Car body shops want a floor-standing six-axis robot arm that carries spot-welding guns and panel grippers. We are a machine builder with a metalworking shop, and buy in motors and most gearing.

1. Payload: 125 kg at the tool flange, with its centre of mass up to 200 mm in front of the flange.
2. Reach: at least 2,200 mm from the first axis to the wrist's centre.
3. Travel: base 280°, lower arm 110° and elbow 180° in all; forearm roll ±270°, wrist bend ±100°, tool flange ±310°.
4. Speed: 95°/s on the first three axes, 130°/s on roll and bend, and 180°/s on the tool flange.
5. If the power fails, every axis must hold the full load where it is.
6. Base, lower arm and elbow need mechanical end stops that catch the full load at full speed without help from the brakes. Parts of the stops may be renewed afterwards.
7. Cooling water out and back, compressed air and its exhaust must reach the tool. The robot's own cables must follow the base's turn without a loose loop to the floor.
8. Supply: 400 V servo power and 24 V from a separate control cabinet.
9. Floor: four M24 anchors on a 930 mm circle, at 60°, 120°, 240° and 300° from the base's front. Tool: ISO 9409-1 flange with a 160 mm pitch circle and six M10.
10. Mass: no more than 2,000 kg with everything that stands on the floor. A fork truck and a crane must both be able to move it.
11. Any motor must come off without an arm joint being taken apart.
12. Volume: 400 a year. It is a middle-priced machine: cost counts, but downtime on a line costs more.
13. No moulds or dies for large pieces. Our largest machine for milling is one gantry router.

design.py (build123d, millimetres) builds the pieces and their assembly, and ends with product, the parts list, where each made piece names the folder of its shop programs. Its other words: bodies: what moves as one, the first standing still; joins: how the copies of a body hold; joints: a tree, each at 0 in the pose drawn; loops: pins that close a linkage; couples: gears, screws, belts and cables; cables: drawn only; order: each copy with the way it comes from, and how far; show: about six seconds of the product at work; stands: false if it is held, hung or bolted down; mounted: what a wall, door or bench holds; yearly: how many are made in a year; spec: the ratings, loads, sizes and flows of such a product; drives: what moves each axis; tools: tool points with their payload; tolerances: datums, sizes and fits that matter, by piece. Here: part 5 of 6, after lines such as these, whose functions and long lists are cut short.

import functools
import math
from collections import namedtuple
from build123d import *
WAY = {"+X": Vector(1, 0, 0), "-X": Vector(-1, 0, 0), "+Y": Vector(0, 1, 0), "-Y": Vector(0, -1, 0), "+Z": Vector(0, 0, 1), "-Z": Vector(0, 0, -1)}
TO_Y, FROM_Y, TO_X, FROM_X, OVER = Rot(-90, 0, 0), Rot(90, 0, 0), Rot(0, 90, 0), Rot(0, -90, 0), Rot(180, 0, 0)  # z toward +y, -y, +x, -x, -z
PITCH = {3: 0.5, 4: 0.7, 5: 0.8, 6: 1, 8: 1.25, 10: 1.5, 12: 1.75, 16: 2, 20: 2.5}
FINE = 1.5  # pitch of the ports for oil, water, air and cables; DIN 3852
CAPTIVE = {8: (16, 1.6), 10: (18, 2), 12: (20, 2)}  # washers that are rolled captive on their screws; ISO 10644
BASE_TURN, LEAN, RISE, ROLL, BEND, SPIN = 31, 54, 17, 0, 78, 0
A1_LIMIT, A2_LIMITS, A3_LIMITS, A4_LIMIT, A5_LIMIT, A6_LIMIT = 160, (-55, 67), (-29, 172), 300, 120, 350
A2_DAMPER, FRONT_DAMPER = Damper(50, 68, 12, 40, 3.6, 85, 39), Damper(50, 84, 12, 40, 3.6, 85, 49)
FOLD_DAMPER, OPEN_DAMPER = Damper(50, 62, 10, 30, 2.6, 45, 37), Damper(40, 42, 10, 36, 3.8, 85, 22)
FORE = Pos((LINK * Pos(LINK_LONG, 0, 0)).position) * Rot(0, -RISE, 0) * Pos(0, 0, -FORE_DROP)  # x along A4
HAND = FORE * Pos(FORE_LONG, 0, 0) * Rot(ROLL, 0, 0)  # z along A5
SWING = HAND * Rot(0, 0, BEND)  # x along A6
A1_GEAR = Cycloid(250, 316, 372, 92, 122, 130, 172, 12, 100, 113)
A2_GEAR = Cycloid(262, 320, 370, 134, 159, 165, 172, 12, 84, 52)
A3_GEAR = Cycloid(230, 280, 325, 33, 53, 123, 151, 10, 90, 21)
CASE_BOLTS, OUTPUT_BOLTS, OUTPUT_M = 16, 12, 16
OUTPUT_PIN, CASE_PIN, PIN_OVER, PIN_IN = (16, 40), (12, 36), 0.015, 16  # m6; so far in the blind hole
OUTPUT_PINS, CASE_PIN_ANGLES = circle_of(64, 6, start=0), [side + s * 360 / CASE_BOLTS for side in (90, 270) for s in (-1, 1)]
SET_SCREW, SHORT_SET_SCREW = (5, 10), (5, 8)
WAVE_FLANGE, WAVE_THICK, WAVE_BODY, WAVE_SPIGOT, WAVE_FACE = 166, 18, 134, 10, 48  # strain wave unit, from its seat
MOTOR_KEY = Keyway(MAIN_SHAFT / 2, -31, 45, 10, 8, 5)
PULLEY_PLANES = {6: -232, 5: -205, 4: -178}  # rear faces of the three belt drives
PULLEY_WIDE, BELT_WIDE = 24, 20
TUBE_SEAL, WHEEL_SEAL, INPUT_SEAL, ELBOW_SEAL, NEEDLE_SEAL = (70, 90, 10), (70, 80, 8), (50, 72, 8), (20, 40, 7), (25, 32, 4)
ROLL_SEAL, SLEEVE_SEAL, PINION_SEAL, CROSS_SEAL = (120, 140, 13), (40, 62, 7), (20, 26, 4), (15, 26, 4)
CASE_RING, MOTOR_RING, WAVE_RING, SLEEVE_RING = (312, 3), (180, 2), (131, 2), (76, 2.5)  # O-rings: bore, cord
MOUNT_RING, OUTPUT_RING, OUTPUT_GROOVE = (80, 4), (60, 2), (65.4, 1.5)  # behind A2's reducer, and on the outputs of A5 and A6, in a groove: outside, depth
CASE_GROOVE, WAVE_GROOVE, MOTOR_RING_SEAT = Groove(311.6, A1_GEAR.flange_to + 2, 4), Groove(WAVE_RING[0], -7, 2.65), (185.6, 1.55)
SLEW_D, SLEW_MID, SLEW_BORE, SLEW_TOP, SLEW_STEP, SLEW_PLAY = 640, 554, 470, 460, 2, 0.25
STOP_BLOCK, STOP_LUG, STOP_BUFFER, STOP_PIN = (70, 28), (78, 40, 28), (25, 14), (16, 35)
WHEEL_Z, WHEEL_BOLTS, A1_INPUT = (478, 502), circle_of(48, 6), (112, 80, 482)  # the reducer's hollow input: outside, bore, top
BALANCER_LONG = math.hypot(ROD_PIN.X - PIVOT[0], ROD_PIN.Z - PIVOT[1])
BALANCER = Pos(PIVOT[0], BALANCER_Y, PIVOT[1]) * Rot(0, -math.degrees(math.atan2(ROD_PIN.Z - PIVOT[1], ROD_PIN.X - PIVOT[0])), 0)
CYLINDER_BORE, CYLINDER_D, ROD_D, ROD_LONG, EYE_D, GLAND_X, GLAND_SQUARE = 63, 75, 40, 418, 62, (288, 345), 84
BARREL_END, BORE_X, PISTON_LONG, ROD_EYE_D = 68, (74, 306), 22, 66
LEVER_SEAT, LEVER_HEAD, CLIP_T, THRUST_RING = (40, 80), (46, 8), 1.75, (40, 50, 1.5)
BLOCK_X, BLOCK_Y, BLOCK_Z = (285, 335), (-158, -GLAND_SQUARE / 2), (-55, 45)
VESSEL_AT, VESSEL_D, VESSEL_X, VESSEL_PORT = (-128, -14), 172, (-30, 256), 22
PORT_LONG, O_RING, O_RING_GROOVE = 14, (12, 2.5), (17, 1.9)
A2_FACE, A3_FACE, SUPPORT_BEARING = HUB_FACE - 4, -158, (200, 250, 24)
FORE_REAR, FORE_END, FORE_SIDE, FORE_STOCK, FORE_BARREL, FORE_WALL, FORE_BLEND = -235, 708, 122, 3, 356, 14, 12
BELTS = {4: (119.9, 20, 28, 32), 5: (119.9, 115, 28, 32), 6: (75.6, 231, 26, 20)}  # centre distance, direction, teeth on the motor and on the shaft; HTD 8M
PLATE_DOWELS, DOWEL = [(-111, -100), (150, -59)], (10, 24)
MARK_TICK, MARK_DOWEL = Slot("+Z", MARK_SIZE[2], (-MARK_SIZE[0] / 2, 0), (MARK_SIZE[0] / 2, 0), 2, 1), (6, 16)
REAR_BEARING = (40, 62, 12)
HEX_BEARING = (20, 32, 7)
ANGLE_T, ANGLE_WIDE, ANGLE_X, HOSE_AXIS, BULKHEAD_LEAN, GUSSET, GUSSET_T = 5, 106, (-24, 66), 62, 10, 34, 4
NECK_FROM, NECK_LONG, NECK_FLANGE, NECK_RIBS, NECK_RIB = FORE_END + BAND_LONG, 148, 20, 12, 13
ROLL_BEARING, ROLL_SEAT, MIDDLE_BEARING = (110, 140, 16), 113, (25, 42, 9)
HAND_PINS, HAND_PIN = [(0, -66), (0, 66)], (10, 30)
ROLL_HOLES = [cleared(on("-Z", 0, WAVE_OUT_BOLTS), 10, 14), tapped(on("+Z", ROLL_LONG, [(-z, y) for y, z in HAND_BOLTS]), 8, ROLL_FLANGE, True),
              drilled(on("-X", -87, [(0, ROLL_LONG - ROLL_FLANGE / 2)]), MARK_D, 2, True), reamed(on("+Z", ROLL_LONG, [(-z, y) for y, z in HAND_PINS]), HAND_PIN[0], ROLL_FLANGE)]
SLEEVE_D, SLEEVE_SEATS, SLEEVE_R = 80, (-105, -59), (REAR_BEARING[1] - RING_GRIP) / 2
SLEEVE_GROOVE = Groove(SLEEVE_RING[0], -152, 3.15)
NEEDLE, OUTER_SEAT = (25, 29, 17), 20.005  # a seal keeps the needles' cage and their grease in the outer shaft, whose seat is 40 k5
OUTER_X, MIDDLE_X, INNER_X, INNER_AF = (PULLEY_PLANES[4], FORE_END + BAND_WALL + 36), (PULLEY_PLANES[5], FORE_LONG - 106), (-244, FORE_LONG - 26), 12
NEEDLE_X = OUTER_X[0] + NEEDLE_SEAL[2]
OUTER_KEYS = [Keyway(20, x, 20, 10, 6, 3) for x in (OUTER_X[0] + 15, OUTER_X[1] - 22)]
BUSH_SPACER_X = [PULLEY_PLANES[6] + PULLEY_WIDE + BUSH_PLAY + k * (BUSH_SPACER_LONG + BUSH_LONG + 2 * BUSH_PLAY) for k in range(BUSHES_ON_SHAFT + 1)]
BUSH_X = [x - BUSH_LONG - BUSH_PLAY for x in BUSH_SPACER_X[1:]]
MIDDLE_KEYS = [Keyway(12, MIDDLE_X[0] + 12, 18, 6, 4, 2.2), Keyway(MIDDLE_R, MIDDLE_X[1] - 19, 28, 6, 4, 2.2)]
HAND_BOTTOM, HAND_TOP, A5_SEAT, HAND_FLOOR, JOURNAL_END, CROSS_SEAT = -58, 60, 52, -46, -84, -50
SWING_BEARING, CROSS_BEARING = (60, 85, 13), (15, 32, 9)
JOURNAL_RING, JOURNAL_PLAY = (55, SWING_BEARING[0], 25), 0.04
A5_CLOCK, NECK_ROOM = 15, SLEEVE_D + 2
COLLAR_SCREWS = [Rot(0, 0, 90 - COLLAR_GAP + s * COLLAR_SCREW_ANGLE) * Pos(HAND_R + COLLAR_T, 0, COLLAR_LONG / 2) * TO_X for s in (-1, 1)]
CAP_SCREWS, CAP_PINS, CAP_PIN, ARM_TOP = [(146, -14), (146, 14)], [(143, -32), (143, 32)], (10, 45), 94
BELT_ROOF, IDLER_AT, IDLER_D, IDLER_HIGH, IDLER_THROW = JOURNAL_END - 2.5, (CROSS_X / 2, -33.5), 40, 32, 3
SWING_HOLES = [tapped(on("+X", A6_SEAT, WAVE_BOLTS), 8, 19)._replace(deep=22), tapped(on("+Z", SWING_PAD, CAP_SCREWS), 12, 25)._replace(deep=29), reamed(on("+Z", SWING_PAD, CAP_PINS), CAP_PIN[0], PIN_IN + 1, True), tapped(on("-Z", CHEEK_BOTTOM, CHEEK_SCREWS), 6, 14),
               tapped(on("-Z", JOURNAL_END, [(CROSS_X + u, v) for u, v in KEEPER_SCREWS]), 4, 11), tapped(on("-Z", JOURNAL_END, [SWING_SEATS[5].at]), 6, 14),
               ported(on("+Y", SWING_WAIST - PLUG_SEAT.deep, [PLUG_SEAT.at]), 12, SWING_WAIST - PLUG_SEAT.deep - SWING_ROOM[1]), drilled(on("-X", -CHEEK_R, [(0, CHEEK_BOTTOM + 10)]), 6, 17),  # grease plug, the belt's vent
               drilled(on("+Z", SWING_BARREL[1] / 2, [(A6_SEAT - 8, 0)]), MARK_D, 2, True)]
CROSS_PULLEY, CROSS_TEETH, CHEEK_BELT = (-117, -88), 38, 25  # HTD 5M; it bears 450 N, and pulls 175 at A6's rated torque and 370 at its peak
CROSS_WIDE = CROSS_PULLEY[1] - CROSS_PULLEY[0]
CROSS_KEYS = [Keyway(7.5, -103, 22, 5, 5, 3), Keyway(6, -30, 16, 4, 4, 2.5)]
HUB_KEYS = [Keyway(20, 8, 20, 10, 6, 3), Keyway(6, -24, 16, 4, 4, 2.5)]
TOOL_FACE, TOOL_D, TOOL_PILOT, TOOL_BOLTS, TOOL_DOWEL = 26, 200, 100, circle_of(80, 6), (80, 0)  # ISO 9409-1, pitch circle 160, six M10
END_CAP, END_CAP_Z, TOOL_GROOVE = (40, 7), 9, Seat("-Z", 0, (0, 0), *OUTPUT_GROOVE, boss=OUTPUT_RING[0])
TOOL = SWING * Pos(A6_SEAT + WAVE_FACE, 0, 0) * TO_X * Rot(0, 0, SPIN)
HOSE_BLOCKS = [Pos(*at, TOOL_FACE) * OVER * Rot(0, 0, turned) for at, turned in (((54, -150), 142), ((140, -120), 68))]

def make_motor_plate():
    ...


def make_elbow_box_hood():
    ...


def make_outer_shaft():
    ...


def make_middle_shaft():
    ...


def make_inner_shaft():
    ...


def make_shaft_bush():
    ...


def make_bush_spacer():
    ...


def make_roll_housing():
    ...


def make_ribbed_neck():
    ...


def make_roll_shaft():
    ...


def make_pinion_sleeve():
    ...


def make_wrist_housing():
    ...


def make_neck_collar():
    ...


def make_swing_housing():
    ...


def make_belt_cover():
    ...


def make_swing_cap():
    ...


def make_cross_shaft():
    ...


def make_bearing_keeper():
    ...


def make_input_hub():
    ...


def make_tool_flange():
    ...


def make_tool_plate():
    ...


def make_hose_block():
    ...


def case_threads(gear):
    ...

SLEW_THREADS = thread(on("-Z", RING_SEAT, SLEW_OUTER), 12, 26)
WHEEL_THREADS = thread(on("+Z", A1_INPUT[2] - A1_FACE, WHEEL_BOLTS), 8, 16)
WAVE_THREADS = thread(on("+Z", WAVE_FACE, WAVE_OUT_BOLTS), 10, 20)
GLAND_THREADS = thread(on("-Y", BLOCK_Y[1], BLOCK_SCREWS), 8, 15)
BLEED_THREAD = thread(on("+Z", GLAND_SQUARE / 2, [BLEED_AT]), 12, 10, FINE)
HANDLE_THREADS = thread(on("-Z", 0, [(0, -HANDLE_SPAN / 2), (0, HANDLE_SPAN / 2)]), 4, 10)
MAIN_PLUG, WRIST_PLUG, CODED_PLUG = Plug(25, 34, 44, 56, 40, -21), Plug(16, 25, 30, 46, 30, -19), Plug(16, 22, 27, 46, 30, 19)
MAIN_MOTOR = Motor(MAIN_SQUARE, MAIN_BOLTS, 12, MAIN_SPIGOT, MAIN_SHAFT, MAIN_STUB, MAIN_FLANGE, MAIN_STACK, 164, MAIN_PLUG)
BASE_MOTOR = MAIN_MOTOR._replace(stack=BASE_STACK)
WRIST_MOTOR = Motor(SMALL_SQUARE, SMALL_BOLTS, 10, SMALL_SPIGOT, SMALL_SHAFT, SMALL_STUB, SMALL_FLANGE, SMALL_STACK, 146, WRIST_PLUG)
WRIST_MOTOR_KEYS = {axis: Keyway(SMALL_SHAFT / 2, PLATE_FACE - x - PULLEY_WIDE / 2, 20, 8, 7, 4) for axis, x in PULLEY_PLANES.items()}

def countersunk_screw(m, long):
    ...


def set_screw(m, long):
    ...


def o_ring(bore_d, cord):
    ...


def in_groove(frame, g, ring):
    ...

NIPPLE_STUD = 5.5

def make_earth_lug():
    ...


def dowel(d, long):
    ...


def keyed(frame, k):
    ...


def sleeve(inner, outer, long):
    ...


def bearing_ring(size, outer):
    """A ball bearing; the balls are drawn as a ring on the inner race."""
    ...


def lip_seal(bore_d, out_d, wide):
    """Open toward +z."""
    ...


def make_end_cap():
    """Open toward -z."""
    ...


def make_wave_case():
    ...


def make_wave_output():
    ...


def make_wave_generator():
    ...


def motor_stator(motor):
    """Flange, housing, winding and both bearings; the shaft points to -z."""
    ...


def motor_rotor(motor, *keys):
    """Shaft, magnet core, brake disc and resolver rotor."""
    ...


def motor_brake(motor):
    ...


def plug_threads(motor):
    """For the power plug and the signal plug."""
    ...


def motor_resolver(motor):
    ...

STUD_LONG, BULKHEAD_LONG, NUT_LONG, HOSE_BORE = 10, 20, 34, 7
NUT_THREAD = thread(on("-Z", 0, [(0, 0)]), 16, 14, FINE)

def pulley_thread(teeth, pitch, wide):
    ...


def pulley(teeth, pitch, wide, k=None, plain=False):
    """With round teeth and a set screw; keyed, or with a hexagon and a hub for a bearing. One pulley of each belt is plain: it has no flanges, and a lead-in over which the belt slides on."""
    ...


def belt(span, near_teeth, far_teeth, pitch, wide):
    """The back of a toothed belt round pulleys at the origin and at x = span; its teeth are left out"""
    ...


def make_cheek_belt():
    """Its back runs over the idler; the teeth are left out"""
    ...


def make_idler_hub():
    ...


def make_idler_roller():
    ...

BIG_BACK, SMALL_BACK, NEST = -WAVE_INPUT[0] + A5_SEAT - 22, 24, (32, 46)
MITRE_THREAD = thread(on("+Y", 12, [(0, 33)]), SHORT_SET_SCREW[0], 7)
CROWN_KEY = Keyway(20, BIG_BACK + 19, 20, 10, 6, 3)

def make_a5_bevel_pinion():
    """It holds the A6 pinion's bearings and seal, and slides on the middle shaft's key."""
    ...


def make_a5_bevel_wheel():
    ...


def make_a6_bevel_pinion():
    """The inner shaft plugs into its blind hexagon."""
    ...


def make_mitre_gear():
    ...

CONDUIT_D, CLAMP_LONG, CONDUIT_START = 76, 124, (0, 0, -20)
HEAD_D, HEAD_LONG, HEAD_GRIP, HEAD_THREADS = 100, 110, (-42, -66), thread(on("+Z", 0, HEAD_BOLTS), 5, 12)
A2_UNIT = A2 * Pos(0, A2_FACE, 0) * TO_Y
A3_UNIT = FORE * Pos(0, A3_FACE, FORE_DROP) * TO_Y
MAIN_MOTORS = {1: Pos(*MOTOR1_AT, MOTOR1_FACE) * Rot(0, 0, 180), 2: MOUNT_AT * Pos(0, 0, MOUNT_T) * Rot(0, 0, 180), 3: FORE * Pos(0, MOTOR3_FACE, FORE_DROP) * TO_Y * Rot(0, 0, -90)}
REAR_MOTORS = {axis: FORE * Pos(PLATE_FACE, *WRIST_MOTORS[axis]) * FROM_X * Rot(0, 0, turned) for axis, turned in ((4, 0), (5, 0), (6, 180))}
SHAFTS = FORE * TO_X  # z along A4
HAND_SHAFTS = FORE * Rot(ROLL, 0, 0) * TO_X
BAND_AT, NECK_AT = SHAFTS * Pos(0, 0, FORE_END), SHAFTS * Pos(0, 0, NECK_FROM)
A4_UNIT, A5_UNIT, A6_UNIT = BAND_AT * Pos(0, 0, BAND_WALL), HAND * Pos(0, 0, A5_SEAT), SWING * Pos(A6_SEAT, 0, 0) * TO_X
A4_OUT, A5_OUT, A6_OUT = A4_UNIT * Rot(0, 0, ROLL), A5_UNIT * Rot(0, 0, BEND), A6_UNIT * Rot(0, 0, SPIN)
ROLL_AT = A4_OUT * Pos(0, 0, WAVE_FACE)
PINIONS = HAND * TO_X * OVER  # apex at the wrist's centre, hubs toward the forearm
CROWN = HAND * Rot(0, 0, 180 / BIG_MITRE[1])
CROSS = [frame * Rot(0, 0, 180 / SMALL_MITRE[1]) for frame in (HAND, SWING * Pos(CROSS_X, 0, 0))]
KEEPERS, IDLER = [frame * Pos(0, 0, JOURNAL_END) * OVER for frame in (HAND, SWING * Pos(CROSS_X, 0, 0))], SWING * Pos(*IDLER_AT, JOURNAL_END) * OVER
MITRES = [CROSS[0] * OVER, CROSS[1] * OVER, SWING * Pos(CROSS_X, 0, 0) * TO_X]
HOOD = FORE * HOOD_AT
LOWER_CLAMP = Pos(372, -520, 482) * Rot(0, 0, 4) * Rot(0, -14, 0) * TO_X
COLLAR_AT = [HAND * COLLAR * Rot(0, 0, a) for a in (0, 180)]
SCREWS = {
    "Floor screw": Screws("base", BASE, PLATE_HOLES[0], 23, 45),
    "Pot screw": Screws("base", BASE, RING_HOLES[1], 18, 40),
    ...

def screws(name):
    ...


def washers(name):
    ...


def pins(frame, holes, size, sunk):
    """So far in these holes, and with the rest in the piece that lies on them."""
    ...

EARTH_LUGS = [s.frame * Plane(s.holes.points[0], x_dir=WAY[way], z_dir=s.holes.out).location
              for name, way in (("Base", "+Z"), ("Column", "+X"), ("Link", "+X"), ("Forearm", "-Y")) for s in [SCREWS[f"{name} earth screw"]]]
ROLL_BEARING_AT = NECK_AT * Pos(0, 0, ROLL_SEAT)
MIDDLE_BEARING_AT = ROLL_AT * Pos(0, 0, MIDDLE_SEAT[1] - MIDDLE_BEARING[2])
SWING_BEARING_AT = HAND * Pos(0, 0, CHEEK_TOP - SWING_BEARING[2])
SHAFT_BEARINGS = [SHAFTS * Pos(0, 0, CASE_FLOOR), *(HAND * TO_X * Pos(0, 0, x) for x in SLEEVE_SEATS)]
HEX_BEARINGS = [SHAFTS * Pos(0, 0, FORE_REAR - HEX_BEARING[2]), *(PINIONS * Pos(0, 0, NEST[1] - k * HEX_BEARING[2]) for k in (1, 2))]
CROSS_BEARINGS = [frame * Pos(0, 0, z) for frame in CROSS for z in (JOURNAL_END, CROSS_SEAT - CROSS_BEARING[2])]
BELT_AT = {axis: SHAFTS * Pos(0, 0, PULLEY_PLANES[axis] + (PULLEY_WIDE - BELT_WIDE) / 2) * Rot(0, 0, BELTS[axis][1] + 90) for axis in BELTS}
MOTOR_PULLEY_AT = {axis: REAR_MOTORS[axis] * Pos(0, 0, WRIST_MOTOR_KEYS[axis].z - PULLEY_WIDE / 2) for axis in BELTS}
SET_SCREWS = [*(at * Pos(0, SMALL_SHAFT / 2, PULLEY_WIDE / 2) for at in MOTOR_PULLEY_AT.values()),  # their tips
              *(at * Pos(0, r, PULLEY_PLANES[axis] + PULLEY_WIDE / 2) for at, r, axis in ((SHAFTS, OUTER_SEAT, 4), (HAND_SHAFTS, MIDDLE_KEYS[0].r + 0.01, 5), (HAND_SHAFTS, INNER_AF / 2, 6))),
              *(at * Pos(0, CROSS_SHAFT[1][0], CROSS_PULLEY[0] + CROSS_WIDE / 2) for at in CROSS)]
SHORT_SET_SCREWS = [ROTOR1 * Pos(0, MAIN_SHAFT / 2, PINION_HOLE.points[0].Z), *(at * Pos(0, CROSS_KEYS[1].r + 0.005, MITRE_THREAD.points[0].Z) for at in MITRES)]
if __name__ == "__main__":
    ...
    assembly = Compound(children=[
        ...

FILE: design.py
        HOOD * make_elbow_box_hood(),  # Elbow box hood-1
        FORE * make_motor_plate(),  # Motor plate-1
        *[at * motor_stator(WRIST_MOTOR) for at in REAR_MOTORS.values()],  # Wrist motor stator
        *[at * motor_rotor(WRIST_MOTOR, *WRIST_MOTOR_KEYS.values()) for at in REAR_MOTORS.values()],  # Wrist motor rotor
        *[at * motor_brake(WRIST_MOTOR) for at in REAR_MOTORS.values()],  # Wrist motor brake
        *[at * motor_resolver(WRIST_MOTOR) for at in REAR_MOTORS.values()],  # Wrist motor resolver
        *[keyed(at, WRIST_MOTOR_KEYS[axis]) for axis, at in REAR_MOTORS.items()],  # Wrist motor key
        *[MOTOR_PULLEY_AT[axis] * pulley(BELTS[axis][2], 8, PULLEY_WIDE, WRIST_MOTOR_KEYS[4], True) for axis in (4, 5)],  # Motor pulley
        MOTOR_PULLEY_AT[6] * pulley(BELTS[6][2], 8, PULLEY_WIDE, WRIST_MOTOR_KEYS[6], True),  # A6 motor pulley-1
        SHAFTS * Pos(0, 0, PULLEY_PLANES[4]) * pulley(BELTS[4][3], 8, PULLEY_WIDE, OUTER_KEYS[0]),  # A4 pulley-1
        HAND_SHAFTS * Pos(0, 0, PULLEY_PLANES[5]) * pulley(BELTS[5][3], 8, PULLEY_WIDE, MIDDLE_KEYS[0]),  # A5 pulley-1
        HAND_SHAFTS * Pos(0, 0, PULLEY_PLANES[6]) * pulley(BELTS[6][3], 8, PULLEY_WIDE),  # A6 pulley-1
        *[BELT_AT[axis] * belt(BELTS[axis][0], *BELTS[axis][:1:-1], 8, BELT_WIDE) for axis in (4, 5)],  # Long belt
        BELT_AT[6] * belt(BELTS[6][0], *BELTS[6][:1:-1], 8, BELT_WIDE),  # Short belt-1
        SHAFTS * make_outer_shaft(),  # Outer shaft-1
        HAND_SHAFTS * make_middle_shaft(),  # Middle shaft-1
        HAND_SHAFTS * make_inner_shaft(),  # Inner shaft-1
        SHAFTS * Pos(0, 0, NEEDLE_X) * sleeve(*NEEDLE),  # Needle bearing-1
        SHAFTS * Pos(0, 0, OUTER_X[0]) * lip_seal(*NEEDLE_SEAL),  # Needle seal-1
        MIDDLE_BEARING_AT * bearing_ring(MIDDLE_BEARING, False),  # Middle bearing inner-1
        MIDDLE_BEARING_AT * bearing_ring(MIDDLE_BEARING, True),  # Middle bearing outer-1
        *[keyed(at, k) for at, k in ((SHAFTS, OUTER_KEYS[0]), (SHAFTS, OUTER_KEYS[1]), (CROWN, CROWN_KEY), (A6_UNIT, HUB_KEYS[0]))],  # Broad key
        keyed(HAND_SHAFTS, MIDDLE_KEYS[0]),  # Middle shaft key-1
        keyed(HAND_SHAFTS, MIDDLE_KEYS[1]),  # Coupling key-1
        *[keyed(at, CROSS_KEYS[0]) for at in CROSS],  # Pulley key
        *[keyed(at, k) for at, k in ((CROSS[0], CROSS_KEYS[1]), (CROSS[1], CROSS_KEYS[1]), (A6_UNIT, HUB_KEYS[1]))],  # Mitre gear key
        *[at * bearing_ring(REAR_BEARING, False) for at in SHAFT_BEARINGS],  # Shaft bearing inner
        *[at * bearing_ring(REAR_BEARING, True) for at in SHAFT_BEARINGS],  # Shaft bearing outer
        *[at * bearing_ring(HEX_BEARING, False) for at in HEX_BEARINGS],  # Small bearing inner
        *[at * bearing_ring(HEX_BEARING, True) for at in HEX_BEARINGS],  # Small bearing outer
        *[at * bearing_ring(CROSS_BEARING, False) for at in CROSS_BEARINGS],  # Cross bearing inner
        *[at * bearing_ring(CROSS_BEARING, True) for at in CROSS_BEARINGS],  # Cross bearing outer
        BAND_AT * make_roll_housing(),  # Roll housing-1
        NECK_AT * make_ribbed_neck(),  # Ribbed neck-1
        *[at * make_wave_case() for at in (A4_UNIT, A5_UNIT * Rot(0, 0, A5_CLOCK), A6_UNIT)],  # Wrist reducer case
        *[in_groove(at, WAVE_GROOVE, WAVE_RING) for at in (A4_UNIT, A5_UNIT, A6_UNIT)],  # Reducer O-ring
        *[at * make_wave_output() for at in (A4_OUT, A5_OUT, A6_OUT)],  # Wrist reducer output
        *[at * make_wave_generator() for at in (A4_UNIT, CROWN * Pos(0, 0, A5_SEAT), A6_UNIT)],  # Wave generator
        ROLL_BEARING_AT * bearing_ring(ROLL_BEARING, False),  # Roll bearing inner-1
        ROLL_BEARING_AT * bearing_ring(ROLL_BEARING, True),  # Roll bearing outer-1
        NECK_AT * Pos(0, 0, NECK_LONG - 1) * OVER * lip_seal(*ROLL_SEAL),  # Roll seal-1
        ROLL_AT * make_roll_shaft(),  # Roll shaft-1
        *[ROLL_AT * Pos(p) * Pos(0, 0, -HAND_PIN[1] / 2) * dowel(*HAND_PIN) for p in ROLL_HOLES[3].points],  # Hand pin
        HAND * TO_X * make_pinion_sleeve(),  # Pinion sleeve-1
        in_groove(HAND * TO_X, SLEEVE_GROOVE, SLEEVE_RING),  # Sleeve O-ring-1
        HAND * TO_X * Pos(0, 0, SLEEVE_SEATS[0] - SLEEVE_SEAL[2] - 1) * lip_seal(*SLEEVE_SEAL),  # Sleeve seal-1
        PINIONS * Pos(0, 0, NEST[1] + PINION_SEAL[2]) * OVER * lip_seal(*PINION_SEAL),  # Pinion seal-1
        *[at * Pos(0, 0, CROSS_SEAT + 0.5) * lip_seal(*CROSS_SEAL) for at in CROSS],  # Cross seal
        HAND * make_wrist_housing(),  # Wrist housing-1
        *[at * make_neck_collar() for at in COLLAR_AT],  # Neck collar
        *[at * screw * countersunk_screw(4, 12) for at in COLLAR_AT for screw in COLLAR_SCREWS],  # Collar screw
        PINIONS * make_a5_bevel_pinion(),  # A5 bevel pinion-1
        CROWN * make_a5_bevel_wheel(),  # A5 bevel wheel-1
        PINIONS * make_a6_bevel_pinion(),  # A6 bevel pinion-1
        *[at * make_mitre_gear() for at in MITRES],  # Mitre gear
        *[at * make_cross_shaft() for at in CROSS],  # Cross shaft
        CROSS[0] * Pos(0, 0, CROSS_PULLEY[0]) * pulley(CROSS_TEETH, 5, CROSS_WIDE, CROSS_KEYS[0]),  # Cross pulley-1
        CROSS[1] * Pos(0, 0, CROSS_PULLEY[0]) * pulley(CROSS_TEETH, 5, CROSS_WIDE, CROSS_KEYS[0], True),  # Plain cross pulley-1
        SWING * Pos(0, 0, (sum(CROSS_PULLEY) - CHEEK_BELT) / 2) * make_cheek_belt(),  # Cheek belt-1
        IDLER * make_idler_hub(),  # Idler hub-1
        IDLER * make_idler_roller(),  # Idler roller-1
        *[at * make_bearing_keeper() for at in KEEPERS],  # Bearing keeper
        *[HAND_SHAFTS * Pos(0, 0, x) * make_shaft_bush() for x in BUSH_X],  # Shaft bush
        *[HAND_SHAFTS * Pos(0, 0, x) * make_bush_spacer() for x in BUSH_SPACER_X],  # Bush spacer
        *[at * Pos(0, SET_SCREW[1], 0) * TO_Y * set_screw(*SET_SCREW) for at in SET_SCREWS],  # Set screw
        *[at * Pos(0, SHORT_SET_SCREW[1], 0) * TO_Y * set_screw(*SHORT_SET_SCREW) for at in SHORT_SET_SCREWS],  # Short set screw
        HAND * Pos(0, 0, JOURNAL_END) * sleeve(JOURNAL_RING[0], JOURNAL_RING[1] - JOURNAL_PLAY, JOURNAL_RING[2]),  # Journal ring-1
        SWING_BEARING_AT * bearing_ring(SWING_BEARING, False),  # Swing bearing inner-1
        SWING_BEARING_AT * bearing_ring(SWING_BEARING, True),  # Swing bearing outer-1
        SWING * make_swing_housing(),  # Swing housing-1
        SWING * make_swing_cap(),  # Swing cap-1
        SWING * make_belt_cover(),  # Belt cover-1
        *pins(SWING, SWING_HOLES[2], CAP_PIN, PIN_IN),  # Cap pin
        TOOL * Pos(*TOOL_DOWEL, TOOL_FACE - DOWEL[1] / 2) * dowel(*DOWEL),  # Dowel-1
        *[FORE * Pos(FORE_REAR - DOWEL[1] / 2, *at) * TO_X * dowel(*DOWEL) for at in PLATE_DOWELS],  # Plate dowel
        A6_UNIT * make_input_hub(),  # Input hub-1
        TOOL * make_tool_flange(),  # Tool flange-1
        TOOL * Pos(0, 0, END_CAP_Z) * make_end_cap(),  # End cap-1
        *[at * Pos(0, 0, WAVE_FACE + OUTPUT_GROOVE[1] / 2) * o_ring(*OUTPUT_RING) for at in (A5_OUT, A6_OUT)],  # Output O-ring
        TOOL * make_tool_plate(),  # Tool plate-1
        *[TOOL * at * make_hose_block() for at in HOSE_BLOCKS],  # Hose block
        *[at * make_earth_lug() for at in EARTH_LUGS],  # Earth lug
        *washers("Floor screw"),  # Floor washer
        *washers("Buffer block screw"),  # Buffer block washer
        *washers("A2 output screw"),  # A2 output washer
        *washers("A3 output screw"),  # A3 output washer
        *screws("Floor screw"),  # Floor screw
        *screws("Pot screw"),  # Pot screw
        *screws("Stop block screw"),  # Stop block screw
        *screws("Outer ring screw"),  # Outer ring screw
        *screws("A1 output screw"),  # A1 output screw
        *screws("Panel screw"),  # Panel screw
        *screws("Box screw"),  # Box screw
        *screws("Board screw"),  # Board screw
        *screws("Connector screw"),  # Connector screw
        *screws("Tool connector screw"),  # Tool connector screw
        *screws("Handle screw"),  # Handle screw
        *screws("Base earth screw"),  # Base earth screw
        *screws("Column earth screw"),  # Column earth screw
        *screws("Link earth screw"),  # Link earth screw
        *screws("Forearm earth screw"),  # Forearm earth screw
        *screws("Wheel screw"),  # Wheel screw
        *screws("Inner ring screw"),  # Inner ring screw
        *screws("A1 case screw"),  # A1 case screw
        *screws("A1 motor screw"),  # A1 motor screw
        *screws("Trunnion screw"),  # Trunnion screw
        *screws("Pinch screw"),  # Pinch screw
        *screws("A2 case screw"),  # A2 case screw
        *screws("Rear pin screw"),  # Rear pin screw
        *screws("Service plate screw"),  # Service plate screw
        *screws("Socket plate screw"),  # Socket plate screw
        *screws("Service connector screw"),  # Service connector screw
        *screws("Bracket screw"),  # Bracket screw
        *screws("Saddle screw"),  # Saddle screw
        *screws("Stop lug screw"),  # Stop lug screw
        *screws("Buffer block screw"),  # Buffer block screw
        *screws("A2 motor screw"),  # A2 motor screw
        *screws("End block screw"),  # End block screw
        *screws("Guard screw"),  # Guard screw
        *screws("A2 output screw"),  # A2 output screw
        *screws("A3 output screw"),  # A3 output screw
        *screws("Clamp ring screw"),  # Clamp ring screw
        *screws("Disc screw"),  # Disc screw
        *screws("Socket screw"),  # Socket screw
        *screws("A3 case screw"),  # A3 case screw
        *screws("A3 motor screw"),  # A3 motor screw
        *screws("Neck screw"),  # Neck screw
        *screws("Motor plate screw"),  # Motor plate screw
        *screws("Box floor screw"),  # Box floor screw
        *screws("Front mark screw"),  # Front mark screw
        *screws("Rear mark screw"),  # Rear mark screw
        *screws("Case cover screw"),  # Case cover screw
        *screws("Hood screw"),  # Hood screw
        *screws("Box socket screw"),  # Box socket screw
        *screws("Post screw"),  # Post screw
        *screws("Angle screw"),  # Angle screw
        *screws("Conduit head screw"),  # Conduit head screw
        *screws("A4 motor screw"),  # A4 motor screw
        *screws("A5 motor screw"),  # A5 motor screw
        *screws("A6 motor screw"),  # A6 motor screw
        *screws("A4 case screw"),  # A4 case screw
        *screws("A4 output screw"),  # A4 output screw
        *screws("Hand screw"),  # Hand screw
        *screws("A5 case screw"),  # A5 case screw
        *screws("Hand keeper screw"),  # Hand keeper screw
        *screws("Swing keeper screw"),  # Swing keeper screw
        *screws("Idler screw"),  # Idler screw
        *screws("A5 output screw"),  # A5 output screw
        *screws("A6 case screw"),  # A6 case screw
        *screws("Cap screw"),  # Cap screw
        *screws("Belt cover screw"),  # Belt cover screw
        *screws("A6 output screw"),  # A6 output screw
        *screws("Tool plate screw"),  # Tool plate screw
        *screws("Hose block screw"),  # Hose block screw
    ])

# ---------------------------------------------------------------- product

ORANGE, DARK, BLACK = "#d2702c paint", "#3c3a38 paint", "#1c1d20 paint"
# The foundry delivers the A356 castings solution-treated and aged, T6.
S235, C45, ALLOY, CASE_STEEL, IRON, A356, AL6061, AL5052 = "mild steel S235", "steel C45", "alloy steel 42CrMo4", "case-hardening steel 16MnCr5", "ductile iron", "aluminium A356", "aluminium 6061-T6", "aluminium 5052-H32"
BRONZE = "sintered bronze"
MADE = {
    "Floor plate": (S235, "#4a4d52 paint"), "Base flange": (S235, DARK), "Drum": (S235, DARK), "Fork pocket": (S235, DARK), "Panel frame": (S235, DARK), "Base rib": (S235, DARK), "Top plate": (S235, DARK),
    "Reducer pot": (IRON, DARK), "Cable tube": (S235, "bright steel"), "Stop block": (S235, "blackened steel"), "Panel": (S235, DARK), "Connector box": (A356, "#77797c paint"), "Junction board": ("FR4", "green"),
    "Base name plate": (AL5052, "aluminium"), "Centre wheel": (CASE_STEEL, "bright steel"), "Pinion": (CASE_STEEL, "bright steel"), "Column": (IRON, ORANGE), "Stop lug": (S235, "blackened steel"), "Buffer block": (S235, ORANGE),
    "Service plate": (S235, ORANGE), "Water strip": (S235, ORANGE), "Air strip": (S235, ORANGE), "Cable bracket": (S235, "#6d6a66 paint"), "Column name plate": (AL5052, "aluminium"), "Trunnion": (IRON, BLACK),
    "Motor flange": (S235, ORANGE), "Balancer pin": (ALLOY, "bright steel"), "End block": (C45, "blackened steel"), "Guard": (S235, ORANGE), "Link arm": (A356, ORANGE), "Disc cover": (AL5052, ORANGE),
    "Forearm": (A356, ORANGE), "Zero mark": (S235, "blackened steel"), "Elbow box floor": (S235, ORANGE), "Elbow box hood": ("steel DC01", ORANGE), "Hood spacer": (S235, "zinc steel"), "Motor plate": (AL6061, ORANGE),
    "Outer shaft": (CASE_STEEL, "bright steel"), "Middle shaft": (CASE_STEEL, "bright steel"), "Inner shaft": (ALLOY, "bright steel"), "Roll housing": (AL6061, ORANGE), "Ribbed neck": (A356, ORANGE), "Roll shaft": (IRON, ORANGE),
    "Pinion sleeve": (C45, "bright steel"), "Wrist housing": (A356, ORANGE), "Cross shaft": (ALLOY, "bright steel"), "Swing housing": (A356, ORANGE), "Swing cap": (A356, "aluminium"), "Belt cover": (AL5052, ORANGE),
    "Input hub": (ALLOY, "bright steel"), "Tool flange": (ALLOY, "blackened steel"), "Tool plate": (AL6061, BLACK),
    "Box spacer": (S235, "zinc steel"), "Shaft bush": (BRONZE, "bronze"), "Bearing keeper": (S235, "zinc steel"),
    "Fitting shim": ("steel DC01", "bright steel"), "Crush tube": (S235, "blackened steel"), "Socket plate": (S235, ORANGE), "Rod pin": (ALLOY, "bright steel"), "Case cover": (AL5052, ORANGE),
    "Clamp ring": (S235, "zinc steel"), "Bush spacer": (S235, "bright steel"), "Direction plate": (AL5052, "aluminium"),
    "Post foot": (S235, ORANGE), "Hose post": (S235, ORANGE), "Post head": (S235, ORANGE), "Bulkhead angle": (S235, DARK), "Angle gusset": (S235, DARK), "Neck collar": (AL5052, ORANGE), "Hose block": (AL6061, BLACK),
}


def xyz(v):
    return [round(c, 4) for c in v]


def point(frame, at=(0, 0, 0)):
    return xyz((frame * Pos(*at)).position)


def toward(frame, way="+Z"):
    return xyz((frame * Pos(WAY.get(way, way))).position - frame.position)

def female(*patterns):
    return [{"male": False, "d": h.tap, "pitch": h.pitch, "from": xyz(p), "to": xyz(p - h.out * h.tap_deep)} for h in patterns for p in h.points]


def male(m, start, end, pitch=0):
    return [{"male": True, "d": m, "pitch": pitch or PITCH[m], "from": [0, 0, start], "to": [0, 0, end]}]


def bought(name, grams, material="steel", finish="bright steel", threads=None):
    return {"bought": name, "grams": grams, "material": material, "finish": finish, **({"threads": threads} if threads else {})}


def bought_screw(kind, m, long):
    if kind != "captive":
        return {"bought": f"{kind} M{m}x{long}", "finish": "blackened steel"}
    return bought(f"socket screw M{m} x {long} with captive washer, class 8.8", round(m * m * (long + 2.6 * m) / 162), finish="blackened steel", threads=male(m, 0, CAPTIVE[m][1] - long))


def ball_bearing(piece, number, size, grams):
    name = f"deep groove ball bearing {number}, sealed and greased, {size[0]} x {size[1]} x {size[2]}"
    return {f"{piece} inner": bought(name, 0.6 * grams, "bearing steel"), f"{piece} outer": bought(name, 0.4 * grams, "bearing steel")}


def servomotor(piece, name, motor, grams):
    shares = {"stator": (0.6, BLACK, None), "rotor": (0.22, "bright steel", None), "brake": (0.13, BLACK, None), "resolver": (0.05, BLACK, female(*plug_threads(motor)))}
    return {f"{piece} {part}": bought(name, share * grams, "steel", finish, threads) for part, (share, finish, threads) in shares.items()}


def cycloidal(axis, name, gear, grams, input_grams, threads=None):
    return {f"{axis} reducer case": bought(name, 0.45 * grams, "alloy steel", "blackened steel"), f"{axis} reducer output": bought(name, 0.55 * grams, "alloy steel", "grey steel", female(case_threads(gear))),
            f"{axis} reducer input": bought(name, input_grams, "alloy steel", threads=threads)}


SLEWING_RING, WAVE_UNIT = "crossed roller slewing bearing 470 x 640 x 38, preloaded and sealed", "strain wave reducer, hollow unit 45 with input and output bearings, sealed and greased, 120 to 1, 800 N m"
IDLER_UNIT = "belt tension roller 40 x 27 on sealed bearings, eccentric 3, for M6"
HOLDER = "holder for a conduit clamp 76, with toggle latch"
CYLINDER = "pulling hydraulic cylinder 63/40 x 210 with bushed eyes and breather, 250 bar"
BOUGHT = {
    **servomotor("Base motor", "AC servomotor 400 V 6 kW, 19 N m, 60 N m peak, 3000 rpm, with shaft seal, thermistor, 24 V spring brake 32 N m and resolver", BASE_MOTOR, 32000),
    **servomotor("Main motor", "AC servomotor 400 V 7.9 kW, 25 N m, 60 N m peak, 3000 rpm, with thermistor, 24 V spring brake 60 N m and resolver", MAIN_MOTOR, 38000),
    **servomotor("Wrist motor", "AC servomotor 400 V 2.2 kW, 7 N m, 21 N m peak, 3000 rpm, with thermistor, 24 V spring brake 12 N m and resolver", WRIST_MOTOR, 13000),
    **cycloidal("A1", "cycloidal reducer 200, hollow, sealed and greased, 35 to 1, 1960 N m", A1_GEAR, 56000, 4000, female(WHEEL_THREADS)),
    **cycloidal("A2", "cycloidal reducer 450 with main bearings and input gear, sealed and greased, 185 to 1, 4400 N m", A2_GEAR, 78000, 1350),
    **cycloidal("A3", "cycloidal reducer 320 with main bearings and input gear, sealed and greased, 185 to 1, 3100 N m", A3_GEAR, 45000, 1000),
    "Wrist reducer case": bought(WAVE_UNIT, 2900, "alloy steel", "blackened steel"), "Wrist reducer output": bought(WAVE_UNIT, 1500, "alloy steel", threads=female(WAVE_THREADS)), "Wave generator": bought(WAVE_UNIT, 1100, "alloy steel"),
    "Slewing ring outer": bought(SLEWING_RING, 18000, "bearing steel", "blackened steel", female(SLEW_THREADS)), "Slewing ring inner": bought(SLEWING_RING, 19000, "bearing steel"),
    **ball_bearing("Support bearing", "61840 C3", SUPPORT_BEARING, 2700), **ball_bearing("Roll bearing", "61822 C3", ROLL_BEARING, 500), **ball_bearing("Swing bearing", "61912 C3", SWING_BEARING, 200),
    **ball_bearing("Shaft bearing", 61908, REAR_BEARING, 120), **ball_bearing("Small bearing", 61804, HEX_BEARING, 18), **ball_bearing("Cross bearing", 6002, CROSS_BEARING, 30),
    **ball_bearing("Middle bearing", 61905, MIDDLE_BEARING, 42), "Needle bearing": bought("needle roller cage K 25 x 29 x 17", 12, "bearing steel"),
    **{f"{piece} seal": bought("rotary shaft seal {} x {} x {}, NBR".format(*size), grams, "rubber NBR", "black rubber")
       for piece, size, grams in (("Tube", TUBE_SEAL, 35), ("Wheel", WHEEL_SEAL, 14), ("Input", INPUT_SEAL, 25), ("Elbow", ELBOW_SEAL, 9), ("Needle", NEEDLE_SEAL, 2), ("Roll", ROLL_SEAL, 75), ("Sleeve", SLEEVE_SEAL, 18),
                                  ("Pinion", PINION_SEAL, 1.5), ("Cross", CROSS_SEAL, 2))},
    **{f"{piece} O-ring": {"bought": "ORING {}x{}".format(*size), "material": "rubber NBR"} for piece, size in (("Port", O_RING), ("Case", CASE_RING), ("Motor", MOTOR_RING), ("Reducer", WAVE_RING), ("Sleeve", SLEEVE_RING),
                                                                                                              ("Flange", MOUNT_RING), ("Output", OUTPUT_RING))},
    "End cap": bought("sealing end cap {} x {}, NBR on a steel cup".format(*END_CAP), 12, "rubber NBR", "black rubber"),
    "Journal ring": bought("hardened and ground inner ring IR {} x {} x {}".format(*JOURNAL_RING), 88, "bearing steel"),
    "Thrust ring": bought("shim ring DIN 988 {} x {} x {}, hardened".format(*THRUST_RING), 8, "spring steel"),
    "Grease nipple": bought("grease nipple M6, DIN 71412 A, straight", 3.1, finish="zinc steel", threads=male(6, 0, -NIPPLE_STUD)),
    "A5 bevel pinion": bought("mitre gear, module 3, 24 teeth, hardened and lapped, long hub, bore 25 with keyway", 900, "case-hardened steel"),
    "A5 bevel wheel": bought("mitre gear, module 3, 24 teeth, hardened and lapped, shank 40", 680, "case-hardened steel"),
    "A6 bevel pinion": bought("mitre gear, module 2, 20 teeth, hardened and lapped, hexagon bore 12", 100, "case-hardened steel"),
    "Mitre gear": bought("mitre gear, module 2, 20 teeth, hardened and lapped, bore 12", 100, "case-hardened steel", threads=female(MITRE_THREAD)),
    **{piece: bought(f"timing pulley HTD 8M, {teeth} teeth, {bore_size}", grams, threads=female(pulley_thread(teeth, 8, PULLEY_WIDE)))
       for piece, teeth, bore_size, grams in (("Motor pulley", BELTS[4][2], "bore 24", 560), ("A6 motor pulley", BELTS[6][2], "bore 24", 470), ("A4 pulley", BELTS[4][3], "bore 40", 660),
                                              ("A5 pulley", BELTS[5][3], "bore 24", 800), ("A6 pulley", BELTS[6][3], "hexagon bore 12", 330))},
    **{piece: bought(f"timing pulley HTD 5M, {CROSS_TEETH} teeth, {flanges} flanges, bore 15 with keyway", grams, threads=female(pulley_thread(CROSS_TEETH, 5, CROSS_WIDE)))
       for piece, flanges, grams in (("Cross pulley", "two", 560), ("Plain cross pulley", "no", 540))},
    "Idler hub": bought(IDLER_UNIT, 100), "Idler roller": bought(IDLER_UNIT, 130),
    **{piece: {**bought(f"timing belt {size}", grams, "rubber", "black rubber"), "flexible": True} for piece, size, grams in (("Long belt", "HTD 480-8M-20", 55), ("Short belt", "HTD 336-8M-20", 40), ("Cheek belt", "HTD 465-5M-25", 42))},
    **{piece: bought(f"parallel key {k.wide} x {k.high} x {k.long}", round(k.wide * k.high * k.long / 135, 1)) for piece, k in (("Main motor key", MOTOR_KEY), ("Wrist motor key", WRIST_MOTOR_KEYS[4]), ("Broad key", CROWN_KEY),
       ("Middle shaft key", MIDDLE_KEYS[0]), ("Coupling key", MIDDLE_KEYS[1]), ("Pulley key", CROSS_KEYS[0]), ("Mitre gear key", CROSS_KEYS[1]))},
    "Cylinder barrel": bought(CYLINDER, 6800, finish=BLACK, threads=female(GLAND_THREADS, BLEED_THREAD)), "Piston rod": bought(CYLINDER, 5000, finish="chrome"),
    "Rod boot": bought("ribbed rod boot 40 x 76, stepped to 62", 180, "rubber NBR", "black rubber"),
    "Accumulator": bought("diaphragm accumulator 4 l, 250 bar, with nitrogen valve, burst disc and sealed M22 x 1.5 stud", 8500, finish=BLACK, threads=male(VESSEL_PORT, BLOCK_X[0], BLOCK_X[0] + PORT_LONG, FINE)),
    "Screw plug": bought("screw plug M12 x 1.5 with sealing ring", 12, finish="zinc steel", threads=male(12, 0, -10, FINE)),
    "Fill valve": bought("hydraulic filling valve M12 x 1.5, non-return, with sealing ring, 250 bar", 12, finish="zinc steel", threads=male(12, 0, -10, FINE)),
    "Drain valve": bought("hydraulic bleed valve M12 x 1.5, with sealing ring, 250 bar", 12, finish="zinc steel", threads=male(12, 0, -10, FINE)),
    "Bleed valve": bought("hydraulic air bleed and test valve M12 x 1.5 with swivel neck, cap and sealing ring, 250 bar", 110, "brass", "brass", male(12, 0, -10, FINE)),
    "Pressure switch": bought("hydraulic pressure switch M12 x 1.5 with sealing ring and plug, 24 V, opens under 95 bar, 250 bar", 120, finish="zinc steel", threads=male(12, 0, -10, FINE)),
    "Pressure gauge": bought("glycerine-filled hydraulic gauge of 40, 250 bar, M12 x 1.5 with sealing ring", 110, "stainless steel 304", "blackened steel", male(12, 0, -10, FINE)),
    "Circlip": {**bought("shaft circlip DIN 471 40 x 1.75, groove 37.5 x 1.85", 6, "spring steel", "blackened spring steel"), "flexible": True},
    "A1 buffer": bought("push-in rubber buffer 25 x 14, for a bore of 20", 13, "rubber", "black rubber"),
    **{piece: bought(f"single-use crash damper {s.d} x {s.long} with polyurethane face, {s.kn} kN over {s.stroke} mm, M{s.m} stud", grams, finish="blackened steel", threads=male(s.m, 0, -10))
       for piece, s, grams in (("A2 buffer", A2_DAMPER, 300), ("Front buffer", FRONT_DAMPER, 350), ("Fold buffer", FOLD_DAMPER, 195), ("Open buffer", OPEN_DAMPER, 170))},
    **{piece: bought("hardened dowel pin {} m6 x {}, steel, ISO 8734".format(*size), grams) for piece, size, grams in (("Stop pin", STOP_PIN, 55), ("Output pin", OUTPUT_PIN, 50), ("Case pin", CASE_PIN, 25), ("Hand pin", HAND_PIN, 18))},
    "Cap pin": bought("hardened dowel pin {} m6 x {}, steel, ISO 8735".format(*CAP_PIN), 25),
    "Eye bolt": bought("lifting eye bolt M20 with a short shank, 1200 kg", 420, finish="zinc steel", threads=male(20, 0, -18)),
    "Hose fitting": bought("swivel elbow hose fitting M16 x 1.5 with sealing ring, for 8 mm hose", 180, finish="blackened steel", threads=male(16, 0, -STUD_LONG, FINE)),
    "Bulkhead elbow": bought("bulkhead elbow hose fitting M16 x 1.5, for 8 mm hose", 200, "brass", "nickel", male(16, 0, -BULKHEAD_LONG, FINE)),
    "Bulkhead union": bought("bulkhead union M16 x 1.5", 65, "brass", "nickel", male(16, 0, -BULKHEAD_LONG - 2, FINE)),
    "Hose union": bought("straight bulkhead hose fitting M16 x 1.5, for 8 mm hose", 110, "brass", "nickel", male(16, 0, -ANGLE_T - 13, FINE)),
    "Hose stud": bought("straight hose fitting M16 x 1.5 with sealing ring, for 8 mm hose", 95, finish="blackened steel", threads=male(16, 0, -STUD_LONG, FINE)),
    "Hose nut": bought("hose tail with sealing nut M16 x 1.5, for 7 mm hose", 45, "brass", "nickel", female(NUT_THREAD)),
    "Air valve": bought("air stop valve, piped on a bulkhead elbow M16 x 1.5", 700, "brass", "nickel", male(16, 0, -BULKHEAD_LONG, FINE)),
    "Conduit clamp": bought("conduit clamp 76 with two trumpets", 420, "PA6", "#2c2e32 plastic"), "Conduit head": bought("conduit end clamp 76 with one trumpet and a flange sleeve, four inserts M5", 480, "PA6", "#2c2e32 plastic", female(HEAD_THREADS)),
    "Hose saddle": bought(HOLDER, 190, "PA6", "#2c2e32 plastic"), "Saddle latch": bought(HOLDER, 45, "stainless steel 304"),
    **{piece: bought(f"angled round connector {size}", grams, "zinc", BLACK, male(plug.m, 0, -8, FINE))
       for piece, size, plug, grams in (("Main motor plug", "M40, 8 poles, keyed, 630 V 70 A", MAIN_PLUG, 420), ("Motor plug", "M23, 8 poles, keyed, 630 V 28 A", WRIST_PLUG, 130),
                                        ("Signal plug", "M23, 12 poles, keyed for signals, 160 V 7 A", CODED_PLUG, 110))},
    "Motor connector": bought("modular rectangular latching connector 500 V, 18 poles 70 A, 12 signal poles and earth, with cover", 620, "aluminium", "#6c6e70 paint"),
    "Signal connector": bought("rectangular latching connector, 72 poles 10 A, with cover", 340, "aluminium", "#6c6e70 paint"),
    "Tool connector": bought("rectangular latching connector, 25 poles 10 A, with cover", 220, "aluminium", "#6c6e70 paint"),
    "Box handle": bought("bow handle 64, M4", 55, finish="chrome", threads=female(HANDLE_THREADS)),
    "Tool socket": bought("flange socket, 4 poles, for tool services", 520, "aluminium", "#77797c paint"),
    "Harness bush": bought("cable sleeve for a hole of 50", 55, "rubber EPDM", "#8c8e90 rubber"), "Board spacer": bought("spacer sleeve 3.2 x 6 x 10", 0.3, "PA6", "black plastic"),
    "Bush clamp": bought("worm drive clamp 50 to 70, 9 wide", 22, "stainless steel 304"), "Guide bush": bought("cable guide bush 44 x 50 x 64 with flared ends", 32, "PA6", "black plastic"),
    "Tube bush": bought("flared end bush for a tube 70 x 2.5", 13, "PA6", "black plastic"), "Harness clamp": bought("lined pipe clamp 62 on a stud M10", 240, finish="zinc steel", threads=male(10, 0, -12)),
    "Box gasket": bought("self-adhesive sealing strip 5 x 3, closed-cell EPDM foam", 2, "foam", "black rubber"), "Entry seal": bought("cable entry plate 76 x 126 with membranes, IP54", 90, "rubber EPDM", "black rubber"),
    "Link arm cap": bought("sealing cap for a hole of 90", 40, "rubber EPDM", "#24262c rubber"), "Forearm cap": bought("sealing cap for a hole of 80", 34, "rubber EPDM", "#24262c rubber"),
    "Box sleeve": bought("long cable sleeve with flange, for a hole of 50", 85, "rubber EPDM", "#6c6e70 rubber"), "Box grommet": bought("rubber grommet for a 63 mm hole, 5 mm panel", 18, "rubber EPDM", "black rubber"),
    "Floor washer": {"bought": "ISO7089 M20"}, **{f"{joint} washer": {"bought": "ISO7089 M16"} for joint in ("Buffer block", "A2 output", "A3 output")}, "Connector nut": {"bought": "ISO4032 M4"},
    "Set screw": {"bought": "ISO4026 M{}x{}".format(*SET_SCREW)}, "Short set screw": {"bought": "ISO4026 M{}x{}".format(*SHORT_SET_SCREW)},
    "Earth lug": bought("ring terminal M5, 10 mm2, with serrated washer", 4, "copper", "tin"),
    "Collar screw": bought_screw("ISO10642", 4, 12), "Socket nut": {"bought": "ISO4032 M8"}, **{piece: {"bought": "ISO2338 {}x{}".format(*size)} for piece, size in (("Dowel", DOWEL), ("Plate dowel", DOWEL), ("Mark dowel", MARK_DOWEL))},
    **{name: bought_screw(s.kind, s.holes.tap, s.long) for name, s in SCREWS.items()},
}


def copies(name, *numbers):
    return [f"{name}-{n}" for n in numbers or range(1, len(SCREWS[name].holes.points) + 1)]


def first(*names):
    return [f"{name}-1" for name in names]


def motor_case(kind, n):
    return [f"{kind} motor {part}-{n}" for part in ("stator", "brake", "resolver")]


OUTPUT_PIN_SETS, CASE_PIN_SETS = ({axis: copies(name, *range(k * n + 1, k * n + n + 1)) for k, axis in enumerate(("A2", "A3"))} for name, n in (("Output pin", len(OUTPUT_PINS)), ("Case pin", len(CASE_PIN_ANGLES))))
BODIES = {
    "base": [],
    "column": [*first("Column", "Slewing ring inner", "A1 reducer case", "Case O-ring", "Motor O-ring", "Tube seal", "Grease nipple", "Stop lug", "Buffer block", "A2 buffer", "Front buffer", "Service plate", "Socket plate", "Water strip", "Air strip",
                      "Cable bracket", "Hose saddle", "Saddle latch", "Column name plate", "Air valve", "Trunnion", "Support bearing inner", "A2 reducer case", "Motor flange", "Input seal", "Flange O-ring", "Balancer pin", "Guide bush"),
               *copies("Eye bolt", 1, 2, 3), *copies("Bulkhead elbow", 1, 2, 3), *copies("Hose nut", 5, 6, 7, 8), *copies("Screw plug", 1, 4), "Tool connector-2", "Harness clamp-2", "Earth lug-2", *copies("Stop pin", 2, 3), *CASE_PIN_SETS["A2"],
               *copies("Buffer block washer", 1, 2), *motor_case("Base", 1), *motor_case("Main", 1), *copies("Main motor plug", 1, 2), *copies("Signal plug", 1, 2)],
    "A1 wheel": first("A1 reducer input", "Centre wheel", "Wheel seal"),
    "A1 rotor": first("Base motor rotor", "Main motor key", "Pinion", "Short set screw"),
    "A2 rotor": ["Main motor rotor-1", "Main motor key-2", "A2 reducer input-1"],
    "cylinder": first("Cylinder barrel", "Rod boot", "End block", "Accumulator", "Guard", "Fill valve", "Drain valve", "Bleed valve", "Pressure switch", "Pressure gauge", "Port O-ring"),
    "piston": first("Piston rod"),
    "link arm": [*first("Link arm", "Disc cover", "Tool socket", "Harness bush", "Bush clamp", "Support bearing outer", "A2 reducer output", "A3 reducer output", "Rod pin", "Circlip", "Fold buffer", "Open buffer"),
                 *first("Clamp ring", "Thrust ring", "Direction plate"), *OUTPUT_PIN_SETS["A2"], *OUTPUT_PIN_SETS["A3"],
                 "Guide bush-2", "Earth lug-3", *copies("Link arm cap", 1, 2, 3, 4), *copies("A2 output washer", *range(1, OUTPUT_BOLTS + 1)), *copies("A3 output washer", *range(1, OUTPUT_BOLTS + 1))],
    "forearm": [*first("Forearm", "A3 reducer case", "Elbow seal", "Elbow box floor", "Elbow box hood", "Motor plate", "Case cover", "Short belt", "Roll housing", "Ribbed neck", "Wrist reducer case", "Reducer O-ring", "Roll bearing outer",
                       "Roll seal", "Shaft bearing outer", "Small bearing outer"), *CASE_PIN_SETS["A3"],
                "Tool socket-2", "Box sleeve-1", "Bush clamp-2", "Box grommet-1", "Earth lug-4", "Grease nipple-2", *copies("Socket nut", 1, 2, 3, 4), *copies("Hood spacer", 1, 2, 3, 4),
                *first("Post foot", "Hose post", "Post head", "Bulkhead angle", "Conduit head"), *copies("Angle gusset", 1, 2), *copies("Hose union", 1, 2, 3, 4), *copies("Hose nut", 9, 10, 11, 12),
                *(copy for name in ("Forearm cap", "Zero mark", "Mark dowel", "Plate dowel", "Long belt") for copy in copies(name, 1, 2)), "Main motor plug-3", *copies("Motor plug", 1, 2, 3), *copies("Signal plug", 3, 4, 5, 6),
                *motor_case("Main", 2), *(part for n in (1, 2, 3) for part in motor_case("Wrist", n))],
    "A3 rotor": ["Main motor rotor-2", "Main motor key-3", "A3 reducer input-1"],
    "A4 rotor": first("Wrist motor rotor", "Wrist motor key", "Motor pulley", "Set screw"),
    "A5 rotor": ["Wrist motor rotor-2", "Wrist motor key-2", "Motor pulley-2", "Set screw-2"],
    "A6 rotor": ["Wrist motor rotor-3", "Wrist motor key-3", "A6 motor pulley-1", "Set screw-3"],
    "outer shaft": [*first("Outer shaft", "A4 pulley", "Needle bearing", "Needle seal", "Shaft bearing inner", "Wave generator"), *copies("Broad key", 1, 2), "Set screw-4"],
    "hand": [*first("Wrist housing", "Roll shaft", "Pinion sleeve", "Sleeve O-ring", "Sleeve seal", "Cross seal", "Wrist reducer output", "Roll bearing inner", "Middle bearing outer", "Journal ring", "Swing bearing inner"),
             "Wrist reducer case-2", "Reducer O-ring-2", "Screw plug-2", "Bearing keeper-1", *copies("Hand pin", 1, 2), *copies("Neck collar", 1, 2), *copies("Collar screw", 1, 2, 3, 4), *copies("Shaft bearing outer", 2, 3), *copies("Cross bearing outer", 1, 2)],
    "middle shaft": [*first("Middle shaft", "A5 pulley", "A5 bevel pinion", "Pinion seal", "Middle bearing inner", "Middle shaft key", "Coupling key"), *copies("Shaft bearing inner", 2, 3), *copies("Small bearing outer", 2, 3), "Set screw-5"],
    "inner shaft": [*first("Inner shaft", "A6 pulley", "A6 bevel pinion"), *copies("Small bearing inner", 1, 2, 3), *copies("Shaft bush", 1, 2, 3), *copies("Bush spacer", 1, 2, 3, 4), "Set screw-6"],
    "A5 wave": ["A5 bevel wheel-1", "Broad key-3", "Wave generator-2"],
    "first cross shaft": [*first("Cross shaft", "Mitre gear", "Cross pulley", "Pulley key", "Mitre gear key"), *copies("Cross bearing inner", 1, 2), "Short set screw-2", "Set screw-7"],
    "swing": [*first("Swing housing", "Swing cap", "Belt cover", "Cheek belt", "Swing bearing outer", "Idler hub", "Output O-ring"), "Bearing keeper-2", "Cross seal-2", "Wrist reducer output-2", "Wrist reducer case-3", "Reducer O-ring-3",
              "Grease nipple-3", "Screw plug-5", *copies("Cap pin", 1, 2), *copies("Cross bearing outer", 3, 4)],
    "second cross shaft": ["Cross shaft-2", "Mitre gear-2", "Plain cross pulley-1", "Pulley key-2", "Mitre gear key-2", *copies("Cross bearing inner", 3, 4), "Short set screw-3", "Set screw-8"],
    "idler": first("Idler roller"),
    "conduit end": first("Conduit clamp"),
    "A6 wave": ["Input hub-1", "Mitre gear-3", "Mitre gear key-3", "Broad key-4", "Wave generator-3", "Short set screw-4"],
    "flange": ["Tool flange-1", "Tool plate-1", "Wrist reducer output-3", "Dowel-1", "End cap-1", "Output O-ring-2", *(copy for name in ("Hose block", "Hose fitting", "Hose stud") for copy in copies(name, 1, 2))],
}
for screw_name, screw_set in SCREWS.items():
    BODIES[screw_set.body] += copies(screw_name)

WELDS = [("Drum-1", "Base flange-1"), ("Drum-1", "Top plate-1"), ("Panel frame-1", "Base flange-1"), ("Panel frame-1", "Top plate-1"),  # fillet welds, MAG
         *((f"Fork pocket-{n}", other) for n in (1, 2) for other in first("Base flange", "Drum")), *((f"Base rib-{n}", other) for n in (1, 2) for other in first("Base flange", "Top plate")),
         *((tube, "Stop block-1") for tube in copies("Crush tube", 1, 2, 3, 4)),
         *(("Hose post-1", end) for end in first("Post foot", "Post head")), *((gusset, "Bulkhead angle-1") for gusset in copies("Angle gusset", 1, 2))]
CROSS_PULLEYS = first("Cross pulley", "Plain cross pulley")
PRESSED = [("Cable tube-1", "Reducer pot-1"), ("Tube seal-1", "Column-1"), ("Input seal-1", "Motor flange-1"), ("Roll seal-1", "Ribbed neck-1"), ("Pinion-1", "Base motor rotor-1"), ("Rod boot-1", "Cylinder barrel-1"),
           ("Support bearing outer-1", "Link arm-1"), ("Roll bearing outer-1", "Ribbed neck-1"), ("Middle bearing outer-1", "Roll shaft-1"), *((pin, "Roll shaft-1") for pin in copies("Hand pin", 1, 2)), ("Rod pin-1", "Link arm-1"),
           ("Swing bearing outer-1", "Swing housing-1"), ("Journal ring-1", "Wrist housing-1"), ("End cap-1", "Tool flange-1"), ("Shaft bearing inner-1", "Outer shaft-1"),
           ("A2 reducer input-1", "Main motor rotor-1"), ("A3 reducer input-1", "Main motor rotor-2"), ("Motor pulley-1", "Wrist motor rotor-1"), ("Motor pulley-2", "Wrist motor rotor-2"), ("A6 motor pulley-1", "Wrist motor rotor-3"),
           ("A4 pulley-1", "Outer shaft-1"), ("Wave generator-1", "Outer shaft-1"), ("A5 pulley-1", "Middle shaft-1"), ("Wave generator-2", "A5 bevel wheel-1"),
           ("Wave generator-3", "Input hub-1"), ("Mitre gear-3", "Input hub-1"), *((pin, "Swing housing-1") for pin in copies("Cap pin", 1, 2)), ("Dowel-1", "Tool flange-1"),
           *((hub, f"Cross shaft-{n}") for n, wheel in enumerate(CROSS_PULLEYS, 1) for hub in (f"Mitre gear-{n}", wheel)),
           *((pin, f"{axis} reducer {part}-1") for part, sets in (("output", OUTPUT_PIN_SETS), ("case", CASE_PIN_SETS)) for axis in sets for pin in sets[axis]), ("Stop pin-3", "Buffer block-1"),
           *((f"Shaft bearing {ring}-{n}", seat) for n in (2, 3) for ring, seat in (("inner", "A5 bevel pinion-1"), ("outer", "Pinion sleeve-1"))),
           *((f"Small bearing {ring}-{n}", seat) for n, seats in enumerate([first("A6 pulley", "Motor plate"), *2 * [first("A6 bevel pinion", "A5 bevel pinion")]], 1) for ring, seat in zip(("inner", "outer"), seats)),
           *((f"Cross bearing {ring}-{n}", seat) for n, seats in enumerate([*2 * [first("Cross shaft", "Wrist housing")], *2 * [["Cross shaft-2", "Swing housing-1"]]], 1) for ring, seat in zip(("inner", "outer"), seats)),
           *((cap, "Link arm-1") for cap in copies("Link arm cap", 1, 2, 3, 4)), *((cap, "Forearm-1") for cap in copies("Forearm cap", 1, 2)), ("Harness bush-1", "Link arm-1"), ("Box sleeve-1", "Elbow box floor-1"),
           ("Guide bush-1", "Column-1"), ("Guide bush-2", "Link arm-1"), ("Tube bush-1", "Cable tube-1"), ("Tube bush-2", "Cable tube-1"), ("Stop pin-1", "Stop block-1"), ("Stop pin-2", "Stop lug-1"),
           ("Wheel seal-1", "Centre wheel-1"), ("Elbow seal-1", "A3 reducer case-1"), ("Needle seal-1", "Outer shaft-1"), ("Sleeve seal-1", "Pinion sleeve-1"), ("Pinion seal-1", "A5 bevel pinion-1"),
           ("Cross seal-1", "Wrist housing-1"), ("Cross seal-2", "Swing housing-1"), *((f"A1 buffer-{n}", f"Crush tube-{n}") for n in (1, 2, 3, 4)),
           *((pin, "Forearm-1") for name in ("Mark dowel", "Plate dowel") for pin in copies(name, 1, 2))]
GLUED = [("Base name plate-1", "Drum-1"), ("Column name plate-1", "Column-1"), ("Box gasket-1", "Panel-1"), ("Middle bearing inner-1", "Middle shaft-1"), ("Direction plate-1", "Link arm-1")]
CLAMPED = [("Bush clamp-1", "Harness bush-1"), ("Bush clamp-2", "Box sleeve-1")]


def hinge(name, on_body, moves, frame, span=None, way="+Z"):
    return {"name": name, "type": "hinge", "on": on_body, "moves": moves, "at": point(frame), "axis": toward(frame, way), **({"range": span} if span else {})}


JOINTS = [
    hinge("A1", "base", "column", Pos(0, 0, SLEW_TOP), [BASE_TURN - A1_LIMIT, BASE_TURN + A1_LIMIT]),
    hinge("A2", "column", "link arm", A2_UNIT, [limit + LEAN for limit in A2_LIMITS]),
    hinge("A3", "link arm", "forearm", A3_UNIT, list(A3_LIMITS), "-Z"),
    hinge("A4", "forearm", "hand", A4_UNIT, [-A4_LIMIT - ROLL, A4_LIMIT - ROLL]),
    hinge("A5", "hand", "swing", HAND, [-A5_LIMIT - BEND, A5_LIMIT - BEND]),
    hinge("A6", "swing", "flange", TOOL, [-A6_LIMIT - SPIN, A6_LIMIT - SPIN]),
    hinge("A1 wheel", "column", "A1 wheel", Pos(0, 0, WHEEL_Z[0])),
    hinge("A1 rotor", "column", "A1 rotor", MAIN_MOTORS[1]),
    hinge("A2 rotor", "column", "A2 rotor", MAIN_MOTORS[2]),
    hinge("A3 rotor", "forearm", "A3 rotor", MAIN_MOTORS[3]),
    *(hinge(f"A{axis} rotor", "forearm", f"A{axis} rotor", frame, way="-Z") for axis, frame in REAR_MOTORS.items()),
    hinge("outer shaft", "forearm", "outer shaft", SHAFT_BEARINGS[0]),
    hinge("middle shaft", "hand", "middle shaft", SHAFT_BEARINGS[2]),
    hinge("inner shaft", "hand", "inner shaft", HEX_BEARINGS[1], way="-Z"),
    hinge("A5 wave", "hand", "A5 wave", A5_UNIT),
    hinge("first cross shaft", "hand", "first cross shaft", CROSS_BEARINGS[1]),
    hinge("second cross shaft", "swing", "second cross shaft", CROSS_BEARINGS[3]),
    hinge("idler", "swing", "idler", IDLER * Pos(0, 0, IDLER_HIGH / 2)),  # the belt's back turns it
    hinge("A6 wave", "swing", "A6 wave", A6_UNIT),
    {"name": "conduit end", "type": "ball", "on": "column", "moves": "conduit end", "at": point(LOWER_CLAMP, CONDUIT_START), "axis": toward(LOWER_CLAMP), "slack": True},
    hinge("balancer pivot", "column", "cylinder", BALANCER, [-3, 33], "-Y"),
    {"name": "balancer stroke", "type": "slide", "on": "cylinder", "moves": "piston", "at": point(BALANCER, (GLAND_X[0], 0, 0)), "axis": toward(BALANCER, "+X"), "range": [x + ROD_LONG - BALANCER_LONG for x in (BORE_X[0], BORE_X[1] - PISTON_LONG)]},
]
